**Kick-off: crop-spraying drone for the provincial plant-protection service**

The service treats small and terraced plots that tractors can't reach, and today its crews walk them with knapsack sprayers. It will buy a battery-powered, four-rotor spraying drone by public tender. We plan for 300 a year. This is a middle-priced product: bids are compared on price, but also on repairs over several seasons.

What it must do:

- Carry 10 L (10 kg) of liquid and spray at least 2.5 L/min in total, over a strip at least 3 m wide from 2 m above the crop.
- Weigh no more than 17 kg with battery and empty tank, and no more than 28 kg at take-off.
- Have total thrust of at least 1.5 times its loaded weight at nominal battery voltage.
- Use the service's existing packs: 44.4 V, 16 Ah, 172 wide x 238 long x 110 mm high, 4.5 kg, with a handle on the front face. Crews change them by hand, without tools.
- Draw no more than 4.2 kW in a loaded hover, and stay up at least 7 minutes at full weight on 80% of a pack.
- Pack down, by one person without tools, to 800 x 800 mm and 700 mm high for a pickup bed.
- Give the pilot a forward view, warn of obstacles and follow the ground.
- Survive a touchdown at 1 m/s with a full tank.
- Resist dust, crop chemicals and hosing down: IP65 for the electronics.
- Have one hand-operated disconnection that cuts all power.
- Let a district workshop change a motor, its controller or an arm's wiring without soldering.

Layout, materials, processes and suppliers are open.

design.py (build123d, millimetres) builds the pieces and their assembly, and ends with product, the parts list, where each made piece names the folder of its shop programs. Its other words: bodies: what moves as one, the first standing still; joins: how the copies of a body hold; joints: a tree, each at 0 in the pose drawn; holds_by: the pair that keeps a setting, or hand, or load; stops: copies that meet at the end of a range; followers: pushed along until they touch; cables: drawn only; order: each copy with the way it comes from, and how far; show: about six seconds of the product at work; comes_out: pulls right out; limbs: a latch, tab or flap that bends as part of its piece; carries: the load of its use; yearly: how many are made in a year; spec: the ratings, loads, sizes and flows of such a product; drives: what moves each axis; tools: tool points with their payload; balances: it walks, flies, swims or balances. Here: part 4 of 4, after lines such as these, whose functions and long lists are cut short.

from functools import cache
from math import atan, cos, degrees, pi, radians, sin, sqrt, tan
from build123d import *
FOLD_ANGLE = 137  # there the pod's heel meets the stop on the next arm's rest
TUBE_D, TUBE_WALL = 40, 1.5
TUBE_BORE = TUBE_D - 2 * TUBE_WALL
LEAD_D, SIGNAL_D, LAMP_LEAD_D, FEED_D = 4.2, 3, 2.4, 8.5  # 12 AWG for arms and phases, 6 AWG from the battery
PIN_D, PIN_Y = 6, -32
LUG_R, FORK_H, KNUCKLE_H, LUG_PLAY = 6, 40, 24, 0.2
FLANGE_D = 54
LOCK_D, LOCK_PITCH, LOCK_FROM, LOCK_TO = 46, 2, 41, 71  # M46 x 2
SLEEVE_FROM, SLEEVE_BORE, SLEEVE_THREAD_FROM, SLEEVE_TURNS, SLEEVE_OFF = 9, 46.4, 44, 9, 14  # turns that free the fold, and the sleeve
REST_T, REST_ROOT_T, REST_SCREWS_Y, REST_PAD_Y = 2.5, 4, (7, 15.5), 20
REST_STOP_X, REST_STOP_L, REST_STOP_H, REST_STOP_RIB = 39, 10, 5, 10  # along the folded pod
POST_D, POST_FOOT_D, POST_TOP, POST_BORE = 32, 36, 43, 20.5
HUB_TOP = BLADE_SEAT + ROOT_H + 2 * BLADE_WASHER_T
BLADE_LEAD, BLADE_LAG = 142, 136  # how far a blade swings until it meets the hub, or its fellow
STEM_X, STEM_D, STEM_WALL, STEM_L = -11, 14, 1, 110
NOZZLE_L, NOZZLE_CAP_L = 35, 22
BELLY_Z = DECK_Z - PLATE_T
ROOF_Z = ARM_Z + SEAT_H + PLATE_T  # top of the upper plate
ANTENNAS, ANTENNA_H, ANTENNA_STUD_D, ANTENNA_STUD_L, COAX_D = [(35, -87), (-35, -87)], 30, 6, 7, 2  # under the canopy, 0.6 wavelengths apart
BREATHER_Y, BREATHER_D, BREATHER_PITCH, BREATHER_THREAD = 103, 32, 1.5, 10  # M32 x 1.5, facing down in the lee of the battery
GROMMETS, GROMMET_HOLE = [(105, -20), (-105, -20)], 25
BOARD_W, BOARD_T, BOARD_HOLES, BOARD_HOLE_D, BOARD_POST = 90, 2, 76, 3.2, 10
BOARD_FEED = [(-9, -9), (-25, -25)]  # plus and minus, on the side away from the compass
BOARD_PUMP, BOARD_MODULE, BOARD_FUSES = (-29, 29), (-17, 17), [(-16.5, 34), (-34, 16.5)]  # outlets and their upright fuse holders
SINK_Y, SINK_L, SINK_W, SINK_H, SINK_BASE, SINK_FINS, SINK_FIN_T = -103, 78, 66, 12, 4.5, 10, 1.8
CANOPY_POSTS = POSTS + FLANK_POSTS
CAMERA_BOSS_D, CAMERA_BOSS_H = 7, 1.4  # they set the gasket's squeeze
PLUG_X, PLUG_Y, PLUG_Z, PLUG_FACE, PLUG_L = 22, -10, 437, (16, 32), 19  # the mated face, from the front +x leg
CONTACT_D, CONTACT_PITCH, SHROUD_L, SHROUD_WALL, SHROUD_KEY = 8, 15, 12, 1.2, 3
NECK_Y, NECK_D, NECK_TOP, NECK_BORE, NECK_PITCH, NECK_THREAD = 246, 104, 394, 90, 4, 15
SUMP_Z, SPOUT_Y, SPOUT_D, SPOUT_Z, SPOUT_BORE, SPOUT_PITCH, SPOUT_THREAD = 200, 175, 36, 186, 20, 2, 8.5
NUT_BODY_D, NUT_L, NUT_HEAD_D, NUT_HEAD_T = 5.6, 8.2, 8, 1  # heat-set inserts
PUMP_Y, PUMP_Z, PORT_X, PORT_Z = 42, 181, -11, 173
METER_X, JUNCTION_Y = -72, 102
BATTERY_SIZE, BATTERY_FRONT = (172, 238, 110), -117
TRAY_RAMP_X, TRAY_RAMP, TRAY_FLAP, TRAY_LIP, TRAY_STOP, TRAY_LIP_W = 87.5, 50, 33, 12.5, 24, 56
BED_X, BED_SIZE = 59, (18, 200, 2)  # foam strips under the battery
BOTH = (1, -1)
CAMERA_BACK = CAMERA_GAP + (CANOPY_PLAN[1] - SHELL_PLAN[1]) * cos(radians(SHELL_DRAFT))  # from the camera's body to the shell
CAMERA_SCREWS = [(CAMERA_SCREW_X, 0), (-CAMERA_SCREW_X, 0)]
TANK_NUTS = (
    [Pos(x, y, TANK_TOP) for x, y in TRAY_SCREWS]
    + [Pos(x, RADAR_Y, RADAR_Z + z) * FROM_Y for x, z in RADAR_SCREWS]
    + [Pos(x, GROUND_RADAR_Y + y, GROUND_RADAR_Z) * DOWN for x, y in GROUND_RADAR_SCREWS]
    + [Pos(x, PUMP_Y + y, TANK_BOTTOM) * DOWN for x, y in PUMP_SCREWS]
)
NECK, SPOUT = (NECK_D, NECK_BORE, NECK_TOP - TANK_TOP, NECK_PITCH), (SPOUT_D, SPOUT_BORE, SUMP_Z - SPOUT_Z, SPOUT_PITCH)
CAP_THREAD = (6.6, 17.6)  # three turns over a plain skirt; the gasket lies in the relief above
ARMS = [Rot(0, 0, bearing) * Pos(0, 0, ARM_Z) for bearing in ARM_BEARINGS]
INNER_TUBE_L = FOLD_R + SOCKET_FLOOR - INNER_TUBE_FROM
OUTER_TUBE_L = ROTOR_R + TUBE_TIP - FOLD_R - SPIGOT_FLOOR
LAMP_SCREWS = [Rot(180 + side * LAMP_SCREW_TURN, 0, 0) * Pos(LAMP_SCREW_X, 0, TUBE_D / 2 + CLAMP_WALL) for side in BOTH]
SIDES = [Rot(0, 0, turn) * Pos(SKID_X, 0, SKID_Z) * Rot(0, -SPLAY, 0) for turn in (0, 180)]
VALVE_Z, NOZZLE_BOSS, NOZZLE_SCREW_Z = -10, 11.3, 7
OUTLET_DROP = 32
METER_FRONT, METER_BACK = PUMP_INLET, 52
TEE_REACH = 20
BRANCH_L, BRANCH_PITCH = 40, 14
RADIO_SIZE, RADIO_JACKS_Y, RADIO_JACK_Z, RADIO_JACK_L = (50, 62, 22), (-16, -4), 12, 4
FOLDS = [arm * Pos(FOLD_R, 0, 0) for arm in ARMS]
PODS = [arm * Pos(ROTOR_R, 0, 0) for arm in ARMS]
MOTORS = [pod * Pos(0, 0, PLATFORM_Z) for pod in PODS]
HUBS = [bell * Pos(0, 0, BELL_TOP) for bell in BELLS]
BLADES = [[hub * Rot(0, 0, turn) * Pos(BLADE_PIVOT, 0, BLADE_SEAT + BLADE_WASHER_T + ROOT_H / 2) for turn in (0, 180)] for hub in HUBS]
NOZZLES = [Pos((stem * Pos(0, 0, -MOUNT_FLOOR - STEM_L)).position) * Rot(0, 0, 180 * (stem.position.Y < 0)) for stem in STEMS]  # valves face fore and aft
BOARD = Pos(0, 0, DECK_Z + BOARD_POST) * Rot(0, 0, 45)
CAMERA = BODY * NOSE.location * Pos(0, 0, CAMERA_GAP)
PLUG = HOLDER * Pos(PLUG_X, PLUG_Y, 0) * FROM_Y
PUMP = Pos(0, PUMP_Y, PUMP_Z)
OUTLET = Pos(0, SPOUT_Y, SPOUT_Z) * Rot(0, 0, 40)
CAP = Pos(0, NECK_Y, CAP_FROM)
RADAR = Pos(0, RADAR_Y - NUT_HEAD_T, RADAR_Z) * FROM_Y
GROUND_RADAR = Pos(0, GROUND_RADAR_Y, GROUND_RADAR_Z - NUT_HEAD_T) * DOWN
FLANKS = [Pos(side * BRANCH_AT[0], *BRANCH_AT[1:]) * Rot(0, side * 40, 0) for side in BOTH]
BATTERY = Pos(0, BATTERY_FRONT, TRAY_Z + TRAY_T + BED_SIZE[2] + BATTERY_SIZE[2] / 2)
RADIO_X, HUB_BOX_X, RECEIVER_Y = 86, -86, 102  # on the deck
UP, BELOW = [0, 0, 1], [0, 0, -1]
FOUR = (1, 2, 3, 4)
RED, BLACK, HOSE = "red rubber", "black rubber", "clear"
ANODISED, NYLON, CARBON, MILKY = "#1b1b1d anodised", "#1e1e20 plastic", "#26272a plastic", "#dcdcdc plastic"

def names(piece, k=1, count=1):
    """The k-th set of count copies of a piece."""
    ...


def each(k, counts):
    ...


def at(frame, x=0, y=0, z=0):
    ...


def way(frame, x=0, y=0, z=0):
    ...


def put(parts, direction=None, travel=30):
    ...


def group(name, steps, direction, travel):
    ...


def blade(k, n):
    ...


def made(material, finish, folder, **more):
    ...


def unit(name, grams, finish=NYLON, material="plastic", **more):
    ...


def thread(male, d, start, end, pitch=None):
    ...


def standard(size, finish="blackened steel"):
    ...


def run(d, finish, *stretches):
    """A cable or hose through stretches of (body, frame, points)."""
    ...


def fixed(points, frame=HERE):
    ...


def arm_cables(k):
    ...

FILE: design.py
def body_cables():
    deck, (gx, gy), top = ROOF_Z + 9.5, GROMMETS[0], BOARD_T
    cables = []
    for colour, side, pad in ((RED, 1, BOARD_FEED[0]), (BLACK, -1, BOARD_FEED[1])):
        pole, y = side * CONTACT_PITCH / 2, gy + side * (FEED_D / 2 + 0.2)
        cables.append(run(
            FEED_D, colour, fixed([(BATTERY_SIZE[0] / 2 + 7, 20, pole), (BATTERY_SIZE[0] / 2 + 22, 16, pole + 1)], BATTERY),
            fixed([(-28, pole - 2, 19), (-PLUG_FACE[0] / 2, pole, 10)], PLUG)))
        cables.append(run(
            FEED_D, colour, fixed([(0, pole, -PLUG_L), (-2, pole, -PLUG_L - 14)], PLUG),
            fixed([(134, y - 2, 444 + side * 4), (111, y, 466), (gx, y, 490), (gx, y, 508), (95, y, 529), (70, y - 1, 537), (30, y - 4, 537)]),
            fixed([(pad[0] + 4 - side * 2, pad[1] - 4 - side * 2, 17), (*pad, top)], BOARD)))
    down = lambda dx, dy: [(-gx + dx, gy + dy, 515), (-gx + dx, gy + dy, 500), (-gx + dx, gy + dy, 485)]
    flank = lambda d: [(-131 - d, -88, 392), (-149 - d, -108, 356), (-158 - d, -121, 314)]
    over_edge = lambda x, dy: [(x, -30.5, ROOF_Z + 7), (x, -42 + dy / 3, ROOF_Z + 7), (-112, -50 + dy / 3, ROOF_Z + 6), (-126, -30 + dy, ROOF_Z + 4), (-130, -12 + dy, ROOF_Z - 12), (-116, -16 + dy, 530)]
    cables += [
        run(4, BLACK, fixed([(*BOARD_MODULE, top), (*BOARD_MODULE, 16)], BOARD), fixed([(-21, -13, 538), (-16, -40, 534), (-11, -62, 519), (-9.6, -74, 510), (-9.6, SINK_Y + 22.5, BELLY_Z + 10)])),
        run(3, BLACK, fixed([(9.6, SINK_Y + 22.5, BELLY_Z + 10), (9.6, -72, 511), (4, -65, 528), (-3, -66, ROOF_Z - 2), (-5, -54, deck - 0.5), (-5, -38.5, deck)])),
        run(3, BLACK, fixed([(5, -38.5, deck), (8, -50, deck + 3), (40, -54, deck + 3), (67, -46, deck + 2), (RADIO_X - 14, -33.5, ROOF_Z + 11)])),
        run(3, BLACK, fixed([(-5, 38.5, deck), (-8, 50, deck + 3), (-40, 52, deck + 2), (-67, 43, deck), (HUB_BOX_X + 13, 30.5, ROOF_Z + 7)])),
        run(3, BLACK, fixed([(5, 38.5, deck), (5, 55, deck), (3, RECEIVER_Y - 25, ROOF_Z + 6)])),
        run(3, BLACK, fixed([(RADIO_X, -33.5, ROOF_Z + 11), (RADIO_X - 3, -50, ROOF_Z + 11), (54, -96, ROOF_Z + 9), (10, -116, ROOF_Z + 5), (0, -134, ROOF_Z + 2)]), fixed([(0, 1.5, -22), (0, 0, -14), (0, 0, CAMERA_BOSS_H - CAMERA_BACK)], CAMERA)),
        run(4, BLACK, fixed(over_edge(HUB_BOX_X - 13, 0) + down(-3, -3) + [(-112, -45, 440)] + flank(0) + [(-138, -141, 288), (-98, -153, 268), (-64, -166, 263), (-48, -178, 288), (-44, -175, 316)]), fixed([(-30, 33.5, 18), (-12, 34.5, 15)], RADAR)),
        run(4, BLACK, fixed(over_edge(HUB_BOX_X, 5) + down(2, -3.5) + [(-108, -47, 438)] + flank(4) + [(-139, -138, 282), (-98, -144, 256), (-50, -140, 236), (-12, -133, 227)]), fixed([(0, 41, 10), (0, 31, 10)], GROUND_RADAR)),
        run(5, BLACK, fixed([(*BOARD_PUMP, top), (*BOARD_PUMP, 17)], BOARD), fixed([(-58, -4, 541), (-90, -13, 536)] + down(2, 3) + [(-122, -14, 430), (-165, -8, 382), (-190, -4, 350), (-172, 0, 312), (-125, 0, 265), (-80, 0, 214), (-66, 14, 196), (-62, 32, 189), (-55, PUMP_Y, 187)])),
        run(3, BLACK, fixed([(HUB_BOX_X - 13, 30.5, ROOF_Z + 7), (HUB_BOX_X - 14, 40, ROOF_Z + 7), (-114, 44, ROOF_Z + 6), (-127, 26, ROOF_Z + 3), (-130, 8, ROOF_Z - 12), (-117, -10, 530)] + down(-3.5, 2.5)
            + [(-126, -8, 430), (-168, 0, 384), (-190, 4, 350), (-173, 7, 312), (-128, 8, 262), (-100, 14, 215), (-96, 28, 160), (-84, 39, 143), (METER_X - 1, PUMP_Y, 148), (METER_X, PUMP_Y, PORT_Z - 17)])),
        run(2.4, BLACK, fixed([(HUB_BOX_X + 13, -30.5, ROOF_Z + 7), (HUB_BOX_X + 16, -46, ROOF_Z + 7), (-34, -66, ROOF_Z + 9), (-14, -71, ROOF_Z + 7), (-9.5, -71, ROOF_Z - 3), (-12, -62, 540), (-36, -26, 543), (-58, -4, 541)])),
        run(12, HOSE, fixed([(-14, 0, -OUTLET_DROP), (-28, 0, -OUTLET_DROP)], OUTLET), fixed([(-52, 135, 163), (METER_X, 100, PORT_Z), (METER_X, PUMP_Y + METER_BACK - 10, PORT_Z)])),
    ]
    mouth, under = RADIO_X - RADIO_SIZE[0] / 2 - RADIO_JACK_L, ROOF_Z - ANTENNA_STUD_L
    ways = [[(38, -30, under + 1), (35, -60, under - 1), (35, -79, under - 8)], [(33, -20, under + 1), (30, -58, under + 1), (18, -80, under - 1), (-27, -87, under - 8)]]
    for (x, y), jack, under_deck in zip(ANTENNAS, RADIO_JACKS_Y, ways):
        down_window = [(mouth, jack, ROOF_Z + RADIO_JACK_Z), (mouth - 9, jack, ROOF_Z + 8), (mouth - 15, jack - 2, ROOF_Z - 2)]
        cables.append(run(COAX_D, BLACK, fixed([*down_window, *under_deck, (x, y, under)])))
    for side, flank_place in zip(BOTH, FLANKS):
        mouth = PORT_X + side * TEE_REACH
        cables.append(run(8, HOSE, fixed([(mouth - side * 8, JUNCTION_Y, PORT_Z), (mouth + side * 4, JUNCTION_Y, PORT_Z), (side * 54, 90, 183), (side * 70, 64, 196)]), fixed([(0, 2, -BRANCH_L / 2 - 10), (0, 0, -BRANCH_L / 2 + 8)], flank_place)))
    return cables


def side_steps(k):
    """One skid with its two legs and two rungs."""
    side = SIDES[k - 1]
    out, inward = way(side, 1), way(side, -1)
    tees, rungs = names("Tee half", k, 4), names("Rung half", k, 4)
    steps = [
        put(f"Skid-{k}"), put(tees[1::2], inward), put(names("Leg", k, 2), out), put(tees[::2], out),
        put(names("Tee screw", k, 4)[::2], out), put(names("Tee screw", k, 4)[1::2], inward),
        put(rungs[1::2], inward), put(rungs[::2], out), put(names("Rung bolt", k, 2), inward, 45), put(names("Rung nut", 2 * k - 1, 2), out),
        put(names("Bar screw", k, 4), out), put(names("Bar nut", k, 4), inward),
        put(f"Skid pad-{2 * k - 1}", way(side, y=-1), 50), put(f"Skid pad-{2 * k}", way(side, y=1), 50),
    ]
    return group(f"gear {k}", steps, out, 60) + [put(names("Tray bolt", k, 2), inward, 45), put(names("Rung nut", 2 * k, 2), out)]


def tank_steps():
    nuts, fore = names("Tank nut", 1, len(TANK_NUTS)), [0, -1, 0]
    pump = [put(["Pump case-1", "Pump rotor-1"]), put("Suction link-1", [-1, 0, 0]), put("Flow meter-1", [-1, 0, 0]), put("Hose tee-1", [0, 1, 0])]
    return group("tank", [
        put("Tank-1"), put("Filler neck-1", UP), put("Drain spout-1", BELOW), put(nuts[:6], UP), put(nuts[6:10], fore), put(nuts[10:], BELOW), put("Tank outlet-1", BELOW, 40),
        *group("pump", pump, BELOW, 40), put(names("Pump screw", 1, 4), BELOW),
        put("Forward radar-1", fore, 40), put(names("Radar screw", 1, 4), fore, 40),
        put("Ground radar-1", BELOW, 40), put(names("Ground radar screw", 1, 4), BELOW, 40),
    ], BELOW, 250) + [put(names("Tank screw", 1, 6), UP)]


def hull_steps():
    screws = names("Board screw", 1, 8)
    return group("hull", [
        put("Lower shell-1"), put("Belly seal-1", UP, 40), put("Lower plate-1", UP, 40), put(names("Lower shell screw", 1, 4), UP, 40), put(names("Cable grommet", 1, 2), UP),
        put("Hull breather-1", BELOW), put("Breather nut-1", UP), put("Heat sink-1", BELOW), put(names("Heat sink screw", 1, 4), UP), put("Power module-1", UP, 40),
        put(names("Board post", 1, 4), UP), put(screws[:4], BELOW),
        *group("board", [put("Power board-1"), put(names("Arm connector", 1, 4), UP)], UP, 40), put(screws[4:], UP),
        put(names("Arm seat", 1, 4), UP, 40), put(names("Seat screw", 1, 8), BELOW, 45),
    ], UP, 40) + [put(names("Socket screw", 1, 8), UP, 40)]


def motor_steps(k):
    """The outer rings go in wet, and their compound cures at 60 C once the shaft's screw is tight, so that the spring's preload is locked in."""
    inner, outer = names("Bearing inner ring", k, 2), names("Bearing outer ring", k, 2)
    bell = [put(f"Bell-{k}"), put(f"Motor shaft-{k}", UP, 50), put(f"Magnet ring-{k}", BELOW, 45)]
    return group(f"motor {k}", [
        put(f"Motor base-{k}"), put(f"Phase grommet-{k}", way(MOTORS[k - 1], -1)), put([f"Stator core-{k}", f"Stator winding-{k}"], UP, 35),
        put(f"Bearing spring-{k}", UP), put([outer[0], inner[0]], UP), put(f"Bearing spacer-{k}", BELOW, 45), put([outer[1], inner[1]], BELOW),
        *group(f"bell {k}", bell, UP, 45), put(f"Shaft washer-{k}", BELOW), put(f"Shaft screw-{k}", BELOW),
    ], UP, 30) + [put(names("Motor screw", k, 4), BELOW)]


def controller_steps(k):
    """The board is potted in its tray, short of the sockets; the arm's leads are plugged in underneath before the tray is set on the tube."""
    board = [put(f"Speed controller-{k}"), put(f"Pod connector-{k}", BELOW), put(f"Phase connector-{k}", UP)]
    return group(f"controller {k}", [put(f"Controller tray-{k}"), *group(f"controller board {k}", board, UP, 45)], UP, 35) + [
        put(names("Controller screw", k, 2), UP), put(f"Controller band-{k}", BELOW, 40), put(names("Band screw", k, 2), BELOW)]


def arm_steps(k):
    """The leads come finished, coiled and sleeved, with a plug at each end; they are drawn in from the mouth once the fold is closed,
    before bung and dowel. The motor is plugged in before it is screwed down, and the controller's lid goes on last."""
    arm = ARMS[k - 1]
    out, inward, left, right = way(arm, 1), way(arm, -1), way(arm, y=1), way(arm, y=-1)
    big, small, pins = names("Socket rivet", k, 6), names("Side rivet", k, 4), names("Spigot pin", k, 2)
    tube = [put(f"Fold spigot-{k}"), put(f"Fold O-ring-{k}", out, 50), put(f"Outer tube-{k}", out, 55), put(pins[0], UP), put(pins[1], BELOW)]
    return group(f"whole arm {k}", [
        put(f"Fold socket-{k}"), put(f"Inner tube-{k}", inward, 70), put(big[::2], UP), put(big[1::2], BELOW), put(small[::2], right), put(small[1::2], left),
        put(f"Arm collar-{k}", inward, 85), put(f"Arm rest-{k}", BELOW), put(names("Arm rest screw", k, 2), BELOW),
        *group(f"outer arm {k}", tube, out, 40),
        put(f"Fold pin-{k}", UP, 60), put(f"Fold pin nut-{k}", BELOW), put(f"Lock sleeve-{k}", out, OUTER_TUBE_L + 40),
        put(f"Lead bung-{k}", inward), put(f"Arm dowel-{k}", left, 55),
        put(f"Pod clamp-{k}", out, 100), put(f"Peg screw-{k}", UP), put(names("Clamp screw", k, 3), left),
        *group(f"lamp {k}", [put(f"Lamp cap-{k}"), put(f"Lamp board-{k}", inward)], out, 30),
        *[put(name, way(PODS[k - 1] * place, z=1)) for name, place in zip(names("Lamp screw", k, 2), LAMP_SCREWS)],
        *controller_steps(k), *motor_steps(k), put(f"Controller lid-{k}", UP), put(names("Lid screw", k, 4), UP),
        put(f"Stem mount-{k}", BELOW), put(names("Stem screw", k, 4), BELOW), put(f"Nozzle stem-{k}", BELOW, 35),
        put([f"Nozzle body-{k}", f"Nozzle cap-{k}"], BELOW), put(f"Nozzle screw-{k}", way(NOZZLES[k - 1], y=1)),
    ], UP, 60) + [put(f"Seat cap-{k}", UP), put(names("Pinch screw", k, 2), UP, 40)]


def propeller_steps(k):
    washers, shims = names("Blade washer", k, 4), names("Pivot shim", k, 4)
    return [
        *group(f"hub {k}", [put(f"Propeller hub-{k}"), put(names("Blade post", k, 2), BELOW, 35)], UP, 30),
        put(names("Hub screw", k, 4), UP), put(shims[:2], UP), put(names("Wave washer", k, 2), UP), put(shims[2:], UP),
        put(washers[:2], UP), put([blade(k, 1), blade(k, 2)], UP), put(washers[2:], UP),
        put(f"Hub cap-{k}", UP), put(f"Hub cap screw-{k}", UP), put(names("Blade bolt", k, 2), UP, 35),
    ]


def order():
    up_leg = way(SIDES[0], z=1)
    steps = [put("Battery tray-1"), put(names("Battery bed", 1, 2), UP), *side_steps(1), *side_steps(2), *tank_steps()]
    steps += [put("Plug holder-1", up_leg, 90), put("Holder screw-1", [0, 1, 0]), put("Holder nut-1", [0, -1, 0]), put("Power socket-1", [0, -1, 0])]
    for k, side in enumerate(SIDES, 1):
        steps += [put(names("Leg socket", k, 2), way(side, z=1), 40), put(names("Leg bolt", k, 2), way(side, 1), 45), put(names("Leg nut", k, 2), way(side, -1))]
    steps += [*hull_steps(), *[step for k in FOUR for step in arm_steps(k)]]
    steps += group("deck", [put("Upper plate-1"), put(names("Antenna", 1, 2), UP), put(names("Antenna nut", 1, 2), BELOW)], UP, 30)
    steps += [put(names("Seat bolt", 1, 8), UP, 70), put(names("Seat cap screw", 1, 8), UP, 45)]
    ahead, behind = way(CAMERA, z=1), way(CAMERA, z=-1)
    steps += group("ring", [put("Upper shell-1"), put("Camera gasket-1", ahead), put(["Camera-1", "Camera lamp-1", "Camera lamp-2"], ahead), put(names("Camera screw", 1, 2), behind)], UP, 50)
    steps += [put(names("Upper shell screw", 1, 4), UP, 55), put(["Flight controller-1", "Radio-1", "Bus hub-1", "Satellite receiver-1"], UP), put("Canopy seal-1", UP), put("Canopy-1", UP, 60)]
    steps += [put(names(piece, 1, len(CANOPY_POSTS)), UP) for piece in ("Canopy washer", "Canopy screw")]
    steps += [put("Hose branch-1", [1, 0, 0], 20), put("Hose branch-2", [-1, 0, 0], 20)]
    steps += [{"put": names("Arm tie", 1, 8) + names("Leg tie", 1, 4), "in_place": "tied"}]
    steps += [step for k in FOUR for step in propeller_steps(k)]
    steps += group("cap", [put("Filler cap-1"), put("Cap gasket-1", BELOW), put("Cap vent-1", UP)], UP, 35)
    steps += [{"put": ["Battery-1", "Battery panel-1", "Battery panel-2"], "path": [[0, 0, TRAY_LIP - BED_SIZE[2]], [0, -320, 0]]}]
    return steps + [{"put": names("Battery strap", 1, 2), "in_place": "tied"}, put("Power plug-1", [0, -1, 0])]


def arm_bodies(k):
    return {
        f"arm {k}": each(k, {
            "Fold spigot": 1, "Fold O-ring": 1, "Outer tube": 1, "Spigot pin": 2, "Pod clamp": 1, "Peg screw": 1, "Clamp screw": 3, "Lamp screw": 2,
            "Controller tray": 1, "Controller screw": 2, "Controller band": 1, "Pod connector": 1, "Phase connector": 1, "Bearing spring": 1,
            "Band screw": 2, "Speed controller": 1, "Controller lid": 1, "Lid screw": 4, "Lamp cap": 1, "Lamp board": 1, "Stem mount": 1, "Stem screw": 4, "Nozzle stem": 1,
            "Nozzle body": 1, "Nozzle cap": 1, "Nozzle screw": 1, "Motor base": 1, "Phase grommet": 1, "Motor screw": 4, "Stator core": 1, "Stator winding": 1, "Bearing outer ring": 2}) + [f"Arm tie-{2 * k}"],
        f"sleeve {k}": [f"Lock sleeve-{k}"],
        f"rotor {k}": each(k, {
            "Bell": 1, "Magnet ring": 1, "Motor shaft": 1, "Bearing inner ring": 2, "Bearing spacer": 1, "Shaft washer": 1, "Shaft screw": 1,
            "Propeller hub": 1, "Blade post": 2, "Hub screw": 4, "Blade washer": 4, "Wave washer": 2, "Pivot shim": 4, "Hub cap": 1, "Blade bolt": 2, "Hub cap screw": 1}),
        **{f"blade {k}{letter}": [blade(k, n)] for n, letter in enumerate("ab", 1)},
    }


def arm_joins(k):
    pairs = [
        ("Fold socket", "Inner tube", "glue"), ("Fold spigot", "Outer tube", "glue"), ("Pod clamp", "Outer tube", "clamp"), ("Arm connector", "Power board-1", "solder"),
        ("Pod connector", "Speed controller", "solder"), ("Phase connector", "Speed controller", "solder"),
        ("Speed controller", "Controller tray", "glue"), ("Arm dowel", "Inner tube", "glue"), ("Lead bung", "Inner tube", "press"), ("Lamp board", "Lamp cap", "glue"), ("Nozzle stem", "Stem mount", "glue"),
        ("Controller band", "Outer tube", "clamp"), ("Arm seat", "Inner tube", "clamp"), ("Seat cap", "Inner tube", "clamp"), ("Stator core", "Motor base", "glue"), ("Motor shaft", "Bell", "press"), ("Magnet ring", "Bell", "glue"),
    ]
    joins = [[f"{a}-{k}", b if b[-1].isdigit() else f"{b}-{k}", how] for a, b, how in pairs]
    for piece, on, how in (("Bearing outer ring", "Motor base", "glue"), ("Blade post", "Propeller hub", "press"), ("Spigot pin", "Fold spigot", "glue"), ("Tee half", "Leg", "clamp")):
        joins += [[name, f"{on}-{k}", how] for name in names(piece, k, 2)]
    joins += [[tie, f"{tube}-{k}", "tie"] for tie, tube in zip([*names("Arm tie", k, 2), f"Leg tie-{k}"], ("Inner tube", "Outer tube", "Leg"))]
    skid = f"Skid-{(k + 1) // 2}"
    return joins + [[name, skid, "clamp"] for name in names("Tee half", k, 2)] + [[f"Skid pad-{k}", skid, "press"]]


def stowed(k):
    """The lock undone and both blades laid along the arm."""
    return {f"lock {k}": 360 * SLEEVE_TURNS, f"blade {k}a": 90, f"blade {k}b": -90}


def arm_joints(k):
    fold, swing = FOLDS[k - 1], [-BLADE_LEAD, BLADE_LAG] if k % 2 else [-BLADE_LAG, BLADE_LEAD]
    return [
        {"name": f"fold {k}", "type": "hinge", "on": "frame", "moves": f"arm {k}", "at": at(fold, y=PIN_Y), "axis": BELOW, "range": [0, FOLD_ANGLE],
         "after": stowed(k), "holds_by": [f"Lock sleeve-{k}", f"Fold socket-{k}"]},  # open; folded, the catch on the next arm's rest holds it
        {"name": f"lock {k}", "type": "screw", "on": f"arm {k}", "moves": f"sleeve {k}", "at": at(fold, LOCK_FROM), "axis": way(fold, 1), "pitch": LOCK_PITCH,
         "range": [0, 360 * SLEEVE_OFF], "comes_out": True, "holds_by": [f"Fold O-ring-{k}", f"Lock sleeve-{k}"]},
        {"name": f"rotor {k}", "type": "hinge", "on": f"arm {k}", "moves": f"rotor {k}", "at": at(MOTORS[k - 1], z=POST_TOP), "axis": BELOW if k % 2 else UP},
        *[{"name": f"blade {k}{letter}", "type": "hinge", "on": f"rotor {k}", "moves": f"blade {k}{letter}", "at": at(BLADES[k - 1][n]), "axis": UP, "range": swing,
           "holds_by": [names("Blade washer", k, 4)[n], blade(k, n + 1)]} for n, letter in enumerate("ab")],
    ]


def rest_for(k):
    """The arm whose rest takes arm k when it is folded."""
    return (k - 2) % 4 + 1

def catch(k):
    fold = FOLDS[rest_for(k) - 1]
    return {"name": f"catch {k}", "of": f"Arm rest-{rest_for(k)}", "box": [[-15, REST_PAD_Y + 0.5, -6], [10, 70, REST_STOP_H + 1]],
            "at": at(fold, y=REST_PAD_Y + 0.5, z=-(FLANGE_D + REST_T) / 2), "axis": way(fold, -1), "range": [0, 5]}


AL, NYLON_GF = "aluminium 6061-T6", "PA6-GF30"
BRIGHT = "stainless steel"
BATTERY_NAME = "lithium polymer battery 12S, 44.4 V 16 Ah, 20 C, cased, with protection board and thermistor"
PUMP_NAME = "diaphragm pump with brushless motor and controller, 44 V 60 W, 5 L/min, 8 bar"
CAMERA_NAME = "pilot's camera with two LED lamps, 12 V 8 W, IP65"
STATOR_NAME = "wound outrunner stator 8120, 36 slots, 100 KV, 44.4 V 60 A"
NOZZLE_NAME = "spray nozzle with anti-drip valve, winged cap and 110-02 fan tip, 0.8 L/min at 3 bar, 8 bar"

product = {
    "name": "Four-rotor 10 L crop-spraying drone",
    "yearly": 300,
    "balances": True,  # it flies
    "pieces": {
        "Lower plate": unit("carbon sheet 2 mm with glass outer plies, milled to the lower plate's drawing", 222, CARBON, "carbon fibre"),
        "Upper plate": unit("carbon sheet 2 mm with glass outer plies, milled to the upper plate's drawing", 155, CARBON, "carbon fibre"),
        "Arm seat": made(AL, ANODISED, "arm_seat"),
        "Seat cap": made(AL, ANODISED, "seat_cap"),
        "Lower shell": made(NYLON_GF, "#2b2b2d plastic", "lower_shell"),
        "Upper shell": made(NYLON_GF, NYLON, "upper_shell"),
        "Canopy seal": made("foam", BLACK, "canopy_seal"),
        "Belly seal": made("foam", BLACK, "belly_seal"),
        "Canopy": made("ASA", "#ececec plastic", "canopy"),
        "Camera gasket": made("foam", BLACK, "camera_gasket"),
        "Heat sink": made("aluminium 6063-T6", ANODISED, "heat_sink"),
        "Power board": made("FR4", "green", "power_board"),
        "Fold socket": made("aluminium 7075-T73", ANODISED, "fold_socket"),
        "Fold spigot": made("aluminium 7075-T73", ANODISED, "fold_spigot", threads=[thread(True, LOCK_D, (LOCK_FROM, 0, 0), (LOCK_TO, 0, 0), LOCK_PITCH)]),
        "Lock sleeve": made(AL, ANODISED, "lock_sleeve", threads=[thread(False, LOCK_D, (SLEEVE_THREAD_FROM, 0, 0), (LOCK_TO, 0, 0), LOCK_PITCH)]),
        "Arm rest": made(NYLON_GF, NYLON, "arm_rest"),
        "Pod clamp": made(AL, ANODISED, "pod_clamp"),
        "Controller tray": made(NYLON_GF, NYLON, "controller_tray"),
        "Controller band": made(NYLON_GF, NYLON, "controller_band"),
        "Controller lid": made("aluminium 6063-T6", ANODISED, "controller_lid"),
        "Lamp cap": made("PC", "clear", "lamp_cap"),
        "Stem mount": made(NYLON_GF, NYLON, "stem_mount"),
        "Nozzle stem": made(AL, ANODISED, "nozzle_stem"),
        "Motor base": made(AL, ANODISED, "motor_base"),
        "Bell": made(AL, ANODISED, "bell"),
        "Motor shaft": made("stainless steel 303", BRIGHT, "motor_shaft"),
        "Bearing spacer": made(AL, "aluminium", "bearing_spacer"),
        "Propeller hub": made(AL, ANODISED, "propeller_hub"),
        "Blade post": made("stainless steel 303", BRIGHT, "blade_post"),
        "Hub cap": made(AL, ANODISED, "hub_cap"),
        "Skid": made(AL, ANODISED, "skid"),
        "Skid pad": made("rubber EPDM", BLACK, "skid_pad"),
        "Leg": made(AL, ANODISED, "leg"),
        "Tee half": made(NYLON_GF, NYLON, "tee_half"),
        "Rung half": made(NYLON_GF, NYLON, "rung_half"),
        "Leg socket": made(AL, ANODISED, "leg_socket"),
        "Plug holder": made("PA12", NYLON, "plug_holder"),
        "Battery tray": made("aluminium 5052-H32", "aluminium", "battery_tray"),
        "Battery bed": made("foam", BLACK, "battery_bed"),
        "Tank": made("HDPE", MILKY, "tank"),
        "Filler neck": made("HDPE", MILKY, "filler_neck", threads=[thread(True, NECK_D, (0, 0, NECK[2] - NECK_THREAD), (0, 0, NECK[2] - 2), NECK_PITCH)]),
        "Drain spout": made("HDPE", MILKY, "drain_spout", threads=[thread(True, SPOUT_D, (0, 0, SPOUT[2] - SPOUT_THREAD), (0, 0, SPOUT[2] - 1.5), SPOUT_PITCH)]),
        "Filler cap": made("PP", NYLON, "filler_cap", threads=[thread(False, NECK_D, (0, 0, CAP_THREAD[0]), (0, 0, CAP_THREAD[1]), NECK_PITCH)]),
        "Cap gasket": made("foam", BLACK, "cap_gasket"),
        **{name: unit(f"roll-wrapped carbon tube {TUBE_D} x {TUBE_BORE:g}, cut to {length} and drilled", round(0.281 * length), CARBON, "carbon fibre")
           for name, length in (("Inner tube", INNER_TUBE_L), ("Outer tube", OUTER_TUBE_L))},
        "Stator core": unit(STATOR_NAME, 270, "steel", "electrical steel"),
        "Stator winding": unit(STATOR_NAME, 110, "copper", "copper"),
        "Magnet ring": unit("outrunner rotor ring 8120 with 42 magnets", 150, "#222224 paint", "steel"),
        "Bearing outer ring": {"bought": "BEARING 6901"},  # sealed on both sides
        "Bearing inner ring": {"bought": "BEARING 6901"},
        "Bearing spring": unit("wave spring washer 19.6 x 23.6 x 0.3, for bearing 6901, 35 N", 0.3, "bright steel", "spring steel", flexible=True),
        "Clockwise blade": unit("folding propeller blade 30 x 9 inch, clockwise", 48, "#505052 plastic", "carbon-filled nylon"),
        "Anticlockwise blade": unit("folding propeller blade 30 x 9 inch, anticlockwise", 48, "#505052 plastic", "carbon-filled nylon"),
        "Speed controller": unit("brushless speed controller board 12S, 44.4 V 80 A, sensorless, potted", 55, "green", "FR4"),
        "Lamp board": unit("LED position lamp board 5 V 1 W, coated", 4, "white plastic", "FR4"),
        "Nozzle body": unit(NOZZLE_NAME, 24, "#121214 plastic", "acetal", threads=[thread(False, 3, (0, STEM_D / 2, NOZZLE_SCREW_Z), (0, NOZZLE_BOSS, NOZZLE_SCREW_Z)), thread(True, 17, (0, 0, -NOZZLE_L - 8), (0, 0, 2 - NOZZLE_L), 1.5)]),
        "Nozzle cap": unit(NOZZLE_NAME, 10, "#d2c010 plastic", "acetal", threads=[thread(False, 17, (0, 0, 0), (0, 0, -8), 1.5)]),
        "Flight controller": unit("agricultural flight controller with gyroscopes and barometer, 5 V 5 W, on foam tape", 87),
        "Radio": unit("radio and video link 2.4 GHz with fan and two MMCX jacks, 12 V 6 W, on foam tape", 74),
        "Antenna": unit("stub antenna 2.4 GHz, 2 dBi, M6 stud, with RG178 lead and MMCX plug", 7, threads=[thread(True, ANTENNA_STUD_D, (0, 0, 0), (0, 0, -ANTENNA_STUD_L), 1)]),
        "Hull breather": unit("membrane vent M32 x 1.5 with O-ring, oleophobic ePTFE, IP67, 16 L/min at 12 mbar", 14, NYLON, "PC", threads=[thread(True, BREATHER_D, (0, 0, 0), (0, 0, BREATHER_THREAD), BREATHER_PITCH)]),
        "Breather nut": unit("gland lock nut M32 x 1.5, nylon", 5, NYLON, "nylon", threads=[thread(False, BREATHER_D, (0, 0, 0), (0, 0, 6), BREATHER_PITCH)]),
        "Bus hub": unit("CAN hub 12 V, on foam tape", 40),
        "Satellite receiver": unit("satellite receiver with compass, 5 V 0.5 W, on foam tape", 35),
        "Power module": unit("power module 44.4 V to 12 V 5 A and 5 V 3 A", 45),
        "Arm connector": unit("XT60PW socket with its plug, 60 A", 9, "#e0b010 plastic", "nylon"),
        "Pod connector": unit("XT60PB socket with its plug, 60 A", 7, "#e0b010 plastic", "nylon"),
        "Phase connector": unit("MR60PW three-pole socket with its plug, 60 A", 10, "#e0b010 plastic", "nylon"),
        "Power socket": unit("keyed anti-spark connector with 8 mm contacts, pin half, 60 V, 150 A continuous, 250 A peak", 25, "#b89a10 plastic", "nylon"),
        "Power plug": unit("keyed anti-spark connector with 8 mm contacts, sleeve half, 60 V, 150 A continuous, 250 A peak", 25, "#b89a10 plastic", "nylon"),
        "Camera": unit(CAMERA_NAME, 75, "#262628 plastic", threads=[thread(False, 3, (x, y, -CAMERA_BACK), (x, y, 0)) for x, y in CAMERA_SCREWS]),
        "Camera lamp": unit(CAMERA_NAME, 1, "#5c5a3c plastic", "PC"),
        "Forward radar": unit("obstacle radar 24 GHz, 12 V 2 W, IP67", 90, "#303032 plastic"),
        "Ground radar": unit("terrain radar 24 GHz, 12 V 2 W, IP67", 95),
        "Battery": unit(BATTERY_NAME, 4460, "#4a4a4c plastic"),
        "Battery panel": unit(BATTERY_NAME, 2, "#0a5866 plastic"),
        "Battery strap": unit("hook-and-loop strap 20 x 700", 14, NYLON, "fabric", flexible=True),
        "Pump case": unit(PUMP_NAME, 290),
        "Pump rotor": unit(PUMP_NAME, 60, "steel", "steel"),
        "Flow meter": unit("turbine flow meter 0.5 to 10 L/min, 5 V, 12 mm push-in ports", 45),
        "Suction link": unit("polyurethane tube 12 x 9", 3, HOSE, "polyurethane"),
        "Hose tee": unit("plug-in tee for 8 mm hose, 10 bar", 9),
        "Hose branch": unit("push-in Y piece for 8 mm hose, 10 bar", 12),
        "Arm tie": unit("double-loop cable tie 3.6 x 200, black nylon", 1, NYLON, "nylon", flexible=True),
        "Leg tie": unit("double-loop cable tie 3.6 x 140, black nylon", 0.7, NYLON, "nylon", flexible=True),
        "Tank outlet": unit("tank outlet cap with gasket, strainer and 12 mm push-in elbow", 30, NYLON, "PP", threads=[thread(False, SPOUT_D, (0, 0, 0), (0, 0, SPOUT_THREAD - 0.5), SPOUT_PITCH)]),
        "Cap vent": unit("push-in umbrella vent valve 10 mm", 2, BLACK, "rubber"),
        "Arm collar": unit("rubber grommet for a 45 mm hole, 45 x 40, 4 mm panel", 6, BLACK, "rubber", flexible=True),
        "Cable grommet": unit("narrow-lipped cable grommet, bore 19, hole 25, panel 2", 2, BLACK, "rubber", flexible=True),
        "Lead bung": unit("slit three-hole cable sealing insert with rim, for a 37 bore, 8 thick, soft EPDM", 12, BLACK, "rubber"),
        "Canopy washer": standard("NYLON M3", NYLON),  # seals its screw's hole
        "Phase grommet": unit("narrow-lipped cable grommet, bore 9.6, hole 12, panel 2.4", 0.4, BLACK, "rubber", flexible=True),
        "Fold O-ring": unit("O-ring 42 x 2, NBR, with silicone grease on it and on the sleeve's thread", 0.5, BLACK, "rubber"),
        "Fold pin": unit("shoulder screw 6 x 40, M5, ISO 7379, stainless", 12.5, BRIGHT, BRIGHT, threads=[thread(True, 5, (0, 0, -FORK_H), (0, 0, -FORK_H - 9.5))]),
        "Blade bolt": unit("flanged button screw M5 x 12, ISO 7380-2, with locking patch, stainless", 3, "blackened steel", BRIGHT, threads=[thread(True, 5, (0, 0, 0), (0, 0, -12))]),
        "Tray bolt": unit("flanged button screw M4 x 40, ISO 7380-2, stainless", 4, "blackened steel", BRIGHT, threads=[thread(True, 4, (0, 0, 0), (0, 0, -40))]),
        "Blade washer": unit("PTFE washer 10.2 x 22 x 1", 0.7, NYLON, "PTFE"),
        "Wave washer": unit("wave spring washer 10 x 16 x 0.2, for 10 mm shaft, 30 N", 0.187, "bright steel", "spring steel", flexible=True),
        "Pivot shim": unit("shim ring 10 x 16 x 0.2, steel, DIN 988", 0.192, "bright steel", "steel"),
        "Shaft washer": unit("thick washer DIN7349 M5, 15 x 2, 200 HV, stainless", 2.4, BRIGHT, BRIGHT),
        "Socket rivet": unit("closed-end blind rivet 4 x 8, dome, stainless, grip 3 to 5", 1.4, "blackened steel", BRIGHT, set=True),
        "Side rivet": unit("closed-end blind rivet 3 x 8, dome, stainless, grip 3.5 to 5", 0.8, BRIGHT, BRIGHT, set=True),
        "Tank nut": unit("headed heat-set insert M4 x 8.2 for a 5.6 hole, knurled, stainless", 1.3, BRIGHT, BRIGHT, threads=[thread(False, 4, (0, 0, NUT_HEAD_T), (0, 0, -NUT_L))]),
        "Board post": unit("brass board spacer M3 x 10, tapped through", 1.7, "brass", "brass", threads=[thread(False, 3, (0, 0, 0), (0, 0, BOARD_POST))]),
        # Screws are stainless, and those in metal without a lock nut take medium threadlocker, which no join names
        **{name: standard(size) for size, pieces in {
            "ISO7380 M3x5": ["Nozzle screw"], "ISO7380 M3x6": ["Board screw", "Heat sink screw"],
            "ISO7380 M3x8": ["Arm rest screw", "Camera screw", "Controller screw", "Stem screw"],
            "ISO7380 M3x16": ["Holder screw"],
            "ISO7380 M4x12": ["Hub cap screw", "Seat screw", "Socket screw", "Tank screw", "Pump screw", "Radar screw", "Ground radar screw"],
            "ISO7380 M4x20": ["Bar screw"], "ISO7380 M4x35": ["Rung bolt", "Leg bolt"],
            "ISO4762 M3x6": ["Peg screw"], "ISO4762 M3x10": ["Hub screw"], "ISO4762 M3x12": ["Clamp screw"], "ISO4762 M4x10": ["Motor screw"],
            "ISO4762 M4x35": ["Pinch screw"], "ISO4762 M4x40": ["Seat cap screw"], "ISO4762 M4x65": ["Seat bolt"], "ISO4762 M5x12": ["Shaft screw"],
            "TAPPING 2.9x9.5": ["Lower shell screw", "Upper shell screw", "Canopy screw", "Lid screw", "Lamp screw"], "TAPPING 2.9x13": ["Band screw", "Tee screw"],
            "ISO10511 M3": ["Holder nut"], "ISO10511 M4": ["Rung nut", "Bar nut", "Leg nut"], "ISO7040 M5": ["Fold pin nut"], "ISO4035 M6": ["Antenna nut"],
            "ISO2338 4x50": ["Arm dowel"], "ISO2338 3x5": ["Spigot pin"],
        }.items() for name in pieces},
    },
    "bodies": {
        "frame": ["Lower plate-1"],
        **{name: parts for k in FOUR for name, parts in arm_bodies(k).items()},
        "pump rotor": ["Pump rotor-1"],
        "cap": ["Filler cap-1", "Cap gasket-1", "Cap vent-1"],
    },
    "joins": [
        *[join for k in FOUR for join in arm_joins(k)],
        *[[name, "Tank-1", "press"] for name in names("Tank nut", 1, len(TANK_NUTS))],  # pressed in hot
        ["Filler neck-1", "Tank-1", "weld"], ["Drain spout-1", "Tank-1", "weld"],  # spin welds
        *[[f"{name}-1", "Upper plate-1", "glue"] for name in ("Flight controller", "Radio", "Bus hub", "Satellite receiver")],
        ["Power module-1", "Heat sink-1", "glue"], ["Camera gasket-1", "Upper shell-1", "glue"], ["Canopy seal-1", "Upper shell-1", "glue"], ["Belly seal-1", "Lower shell-1", "glue"],
        *[[name, "Battery tray-1", "glue"] for name in names("Battery bed", 1, 2)],
        ["Plug holder-1", "Leg-1", "clamp"], ["Power socket-1", "Plug holder-1", "glue"],
        ["Power plug-1", "Power socket-1", "press"],  # held by its sprung contacts, and pulled by hand
        # Push-in ports grip by a toothed collet and let go when it is pressed; the Y pieces hang in their three hoses that way
        ["Suction link-1", "Pump case-1", "press"], ["Suction link-1", "Flow meter-1", "press"], ["Hose tee-1", "Pump case-1", "press"],
        ["Cap vent-1", "Filler cap-1", "press"], ["Cap gasket-1", "Filler cap-1", "press"],  # the gasket is sprung in behind the thread
        *[[name, "Battery-1", "tie"] for name in names("Battery strap", 1, 2)], *[[name, "Battery-1", "glue"] for name in names("Battery panel", 1, 2)],
    ],
    "joints": [
        *[joint for k in FOUR for joint in arm_joints(k)],
        {"name": "pump", "type": "hinge", "on": "frame", "moves": "pump rotor", "at": at(PUMP, 30), "axis": [1, 0, 0]},
        {"name": "cap", "type": "screw", "on": "frame", "moves": "cap", "at": at(CAP), "axis": UP, "pitch": NECK_PITCH, "range": [0, 1350], "comes_out": True, "holds_by": ["Cap gasket-1", "Filler neck-1"]},
    ],
    "limbs": [catch(k) for k in FOUR],
    "followers": [{"joint": f"catch {k}", "between": [f"catch {k}", f"Pod clamp-{k}"], "toward": -1} for k in FOUR],
    "stops": [
        *[{"joint": f"fold {k}", "at": 0, "between": [f"Fold spigot-{k}", f"Fold socket-{k}"]} for k in FOUR],
        *[{"joint": f"fold {k}", "at": FOLD_ANGLE, "between": [f"Pod clamp-{k}", f"catch {k}"]} for k in FOUR],
    ],
    "drives": [
        # Direct drive at 100 rpm/V, 0.095 N m/A: 30 A rated, 55 A peak, 4440 rpm unloaded.
        # With the pack's sag a rotor lifts at most 140 N on a full pack, 116 N at 44.4 V and 105 N at 42 V; a loaded hover takes 70 N.
        *[{"joint": f"rotor {k}", "by": [f"Stator core-{k}", f"Magnet ring-{k}"], "rated": 2.85, "peak": 5.2, "speed": 4440 * 6} for k in FOUR],
        {"joint": "pump", "by": ["Pump case-1", "Pump rotor-1"], "rated": 0.15, "peak": 0.3, "speed": 3000 * 6},
    ],
    "tools": [{"on": "Tank-1", "at": [0, 50, 285], "payload_kg": 10}],
    "carries": [{"on": ["Tank-1"], "newtons": 100}],
    # 44.4 V, 124 A rated, 224 A peak: battery (320 A), keyed anti-spark plug (150 A, 250 A peak), two 6 AWG leads, coated power board (224 A).
    # Pulling the plug is the stop: it cuts every drive. The motors have no fuses, since a blown one would drop the craft.
    #   Each motor, 30 A, 55 A peak: XT60 on the board, a 12 AWG pair through the tubes, XT60 under an 80 A speed controller, MR60 under its lid, three 12 AWG phase leads.
    #   Pump, 2 A: 5 A fuse and XT30 on the board, a four-core cable; its two pulse cores branch off inside the hull to the bus hub.
    #   Power module, 2 A: 5 A fuse and XT30 on the board, a twin lead. Both fuses are sand-filled 5 x 20 cartridges that break 1500 A at 150 V DC.
    #   Plus and minus lie side by side, twisted in the arms, and land on the far side of the board: a loaded hover puts under 2 uT across the compass.
    # 12 V, 5 A and 5 V, 3 A: power module, a six-core lead to the flight controller, which passes them on with the buses.
    #   Speed controllers: a signal lead each from the flight controller; each feeds its tip lamp by a twin lead.
    #   Radio, satellite receiver and bus hub: a lead each from the flight controller. Camera and lamps: from the radio. Two antennas: a coax each from the radio.
    #   Both radars and the flow meter: a four-core lead each from the bus hub. There are no brakes or encoders.
    # Liquid: tank, outlet strainer, 12 mm hose, flow meter, pump, tee, two Y pieces, four 8 mm hoses, nozzles: 3.2 L/min at 3 bar, 4 at 4.7.
    # The battery's own board cuts off on a short, and the plugs at the ends of signal leads aren't drawn
    "cables": body_cables() + [cable for k in FOUR for cable in arm_cables(k)],
    "order": order(),
    "show": [
        {"move": {**{f"rotor {k}": 1800 for k in FOUR}, "pump": 1440}, "seconds": 2.5, "steady": True},
        {"move": {name: value for k in FOUR for name, value in stowed(k).items()}, "seconds": 1},
        {"move": {f"fold {k}": FOLD_ANGLE for k in FOUR}, "seconds": 1.5},
        {"move": {f"fold {k}": 0 for k in FOUR}, "seconds": 1.2},
        {"move": {name: 0 for k in FOUR for name in stowed(k)}, "seconds": 0.8},
    ],
    "spec": {
        "grams": 17000,
        "volts": 44.4, "watts": 4200,
        "ip": 65,  # the hull ends at the bungs and breathes through its membrane, and the folds drain; silicone sealant in the shells' lap, collars, grommets, lamp caps and heat sink's window, the controllers' potting and the grease in their plugs aren't drawn
        "flows": [{"of": "water", "bar": 0.05, "in": at(CAP, z=10), "out": at(OUTLET, -22, z=-OUTLET_DROP), "bore": 3}],  # filler neck to suction hose
        "loads": [{"on": f"Propeller hub-{k}", "newtons": 140, "way": UP, "at": at(HUBS[k - 1], z=HUB_TOP)} for k in FOUR],
    },
}
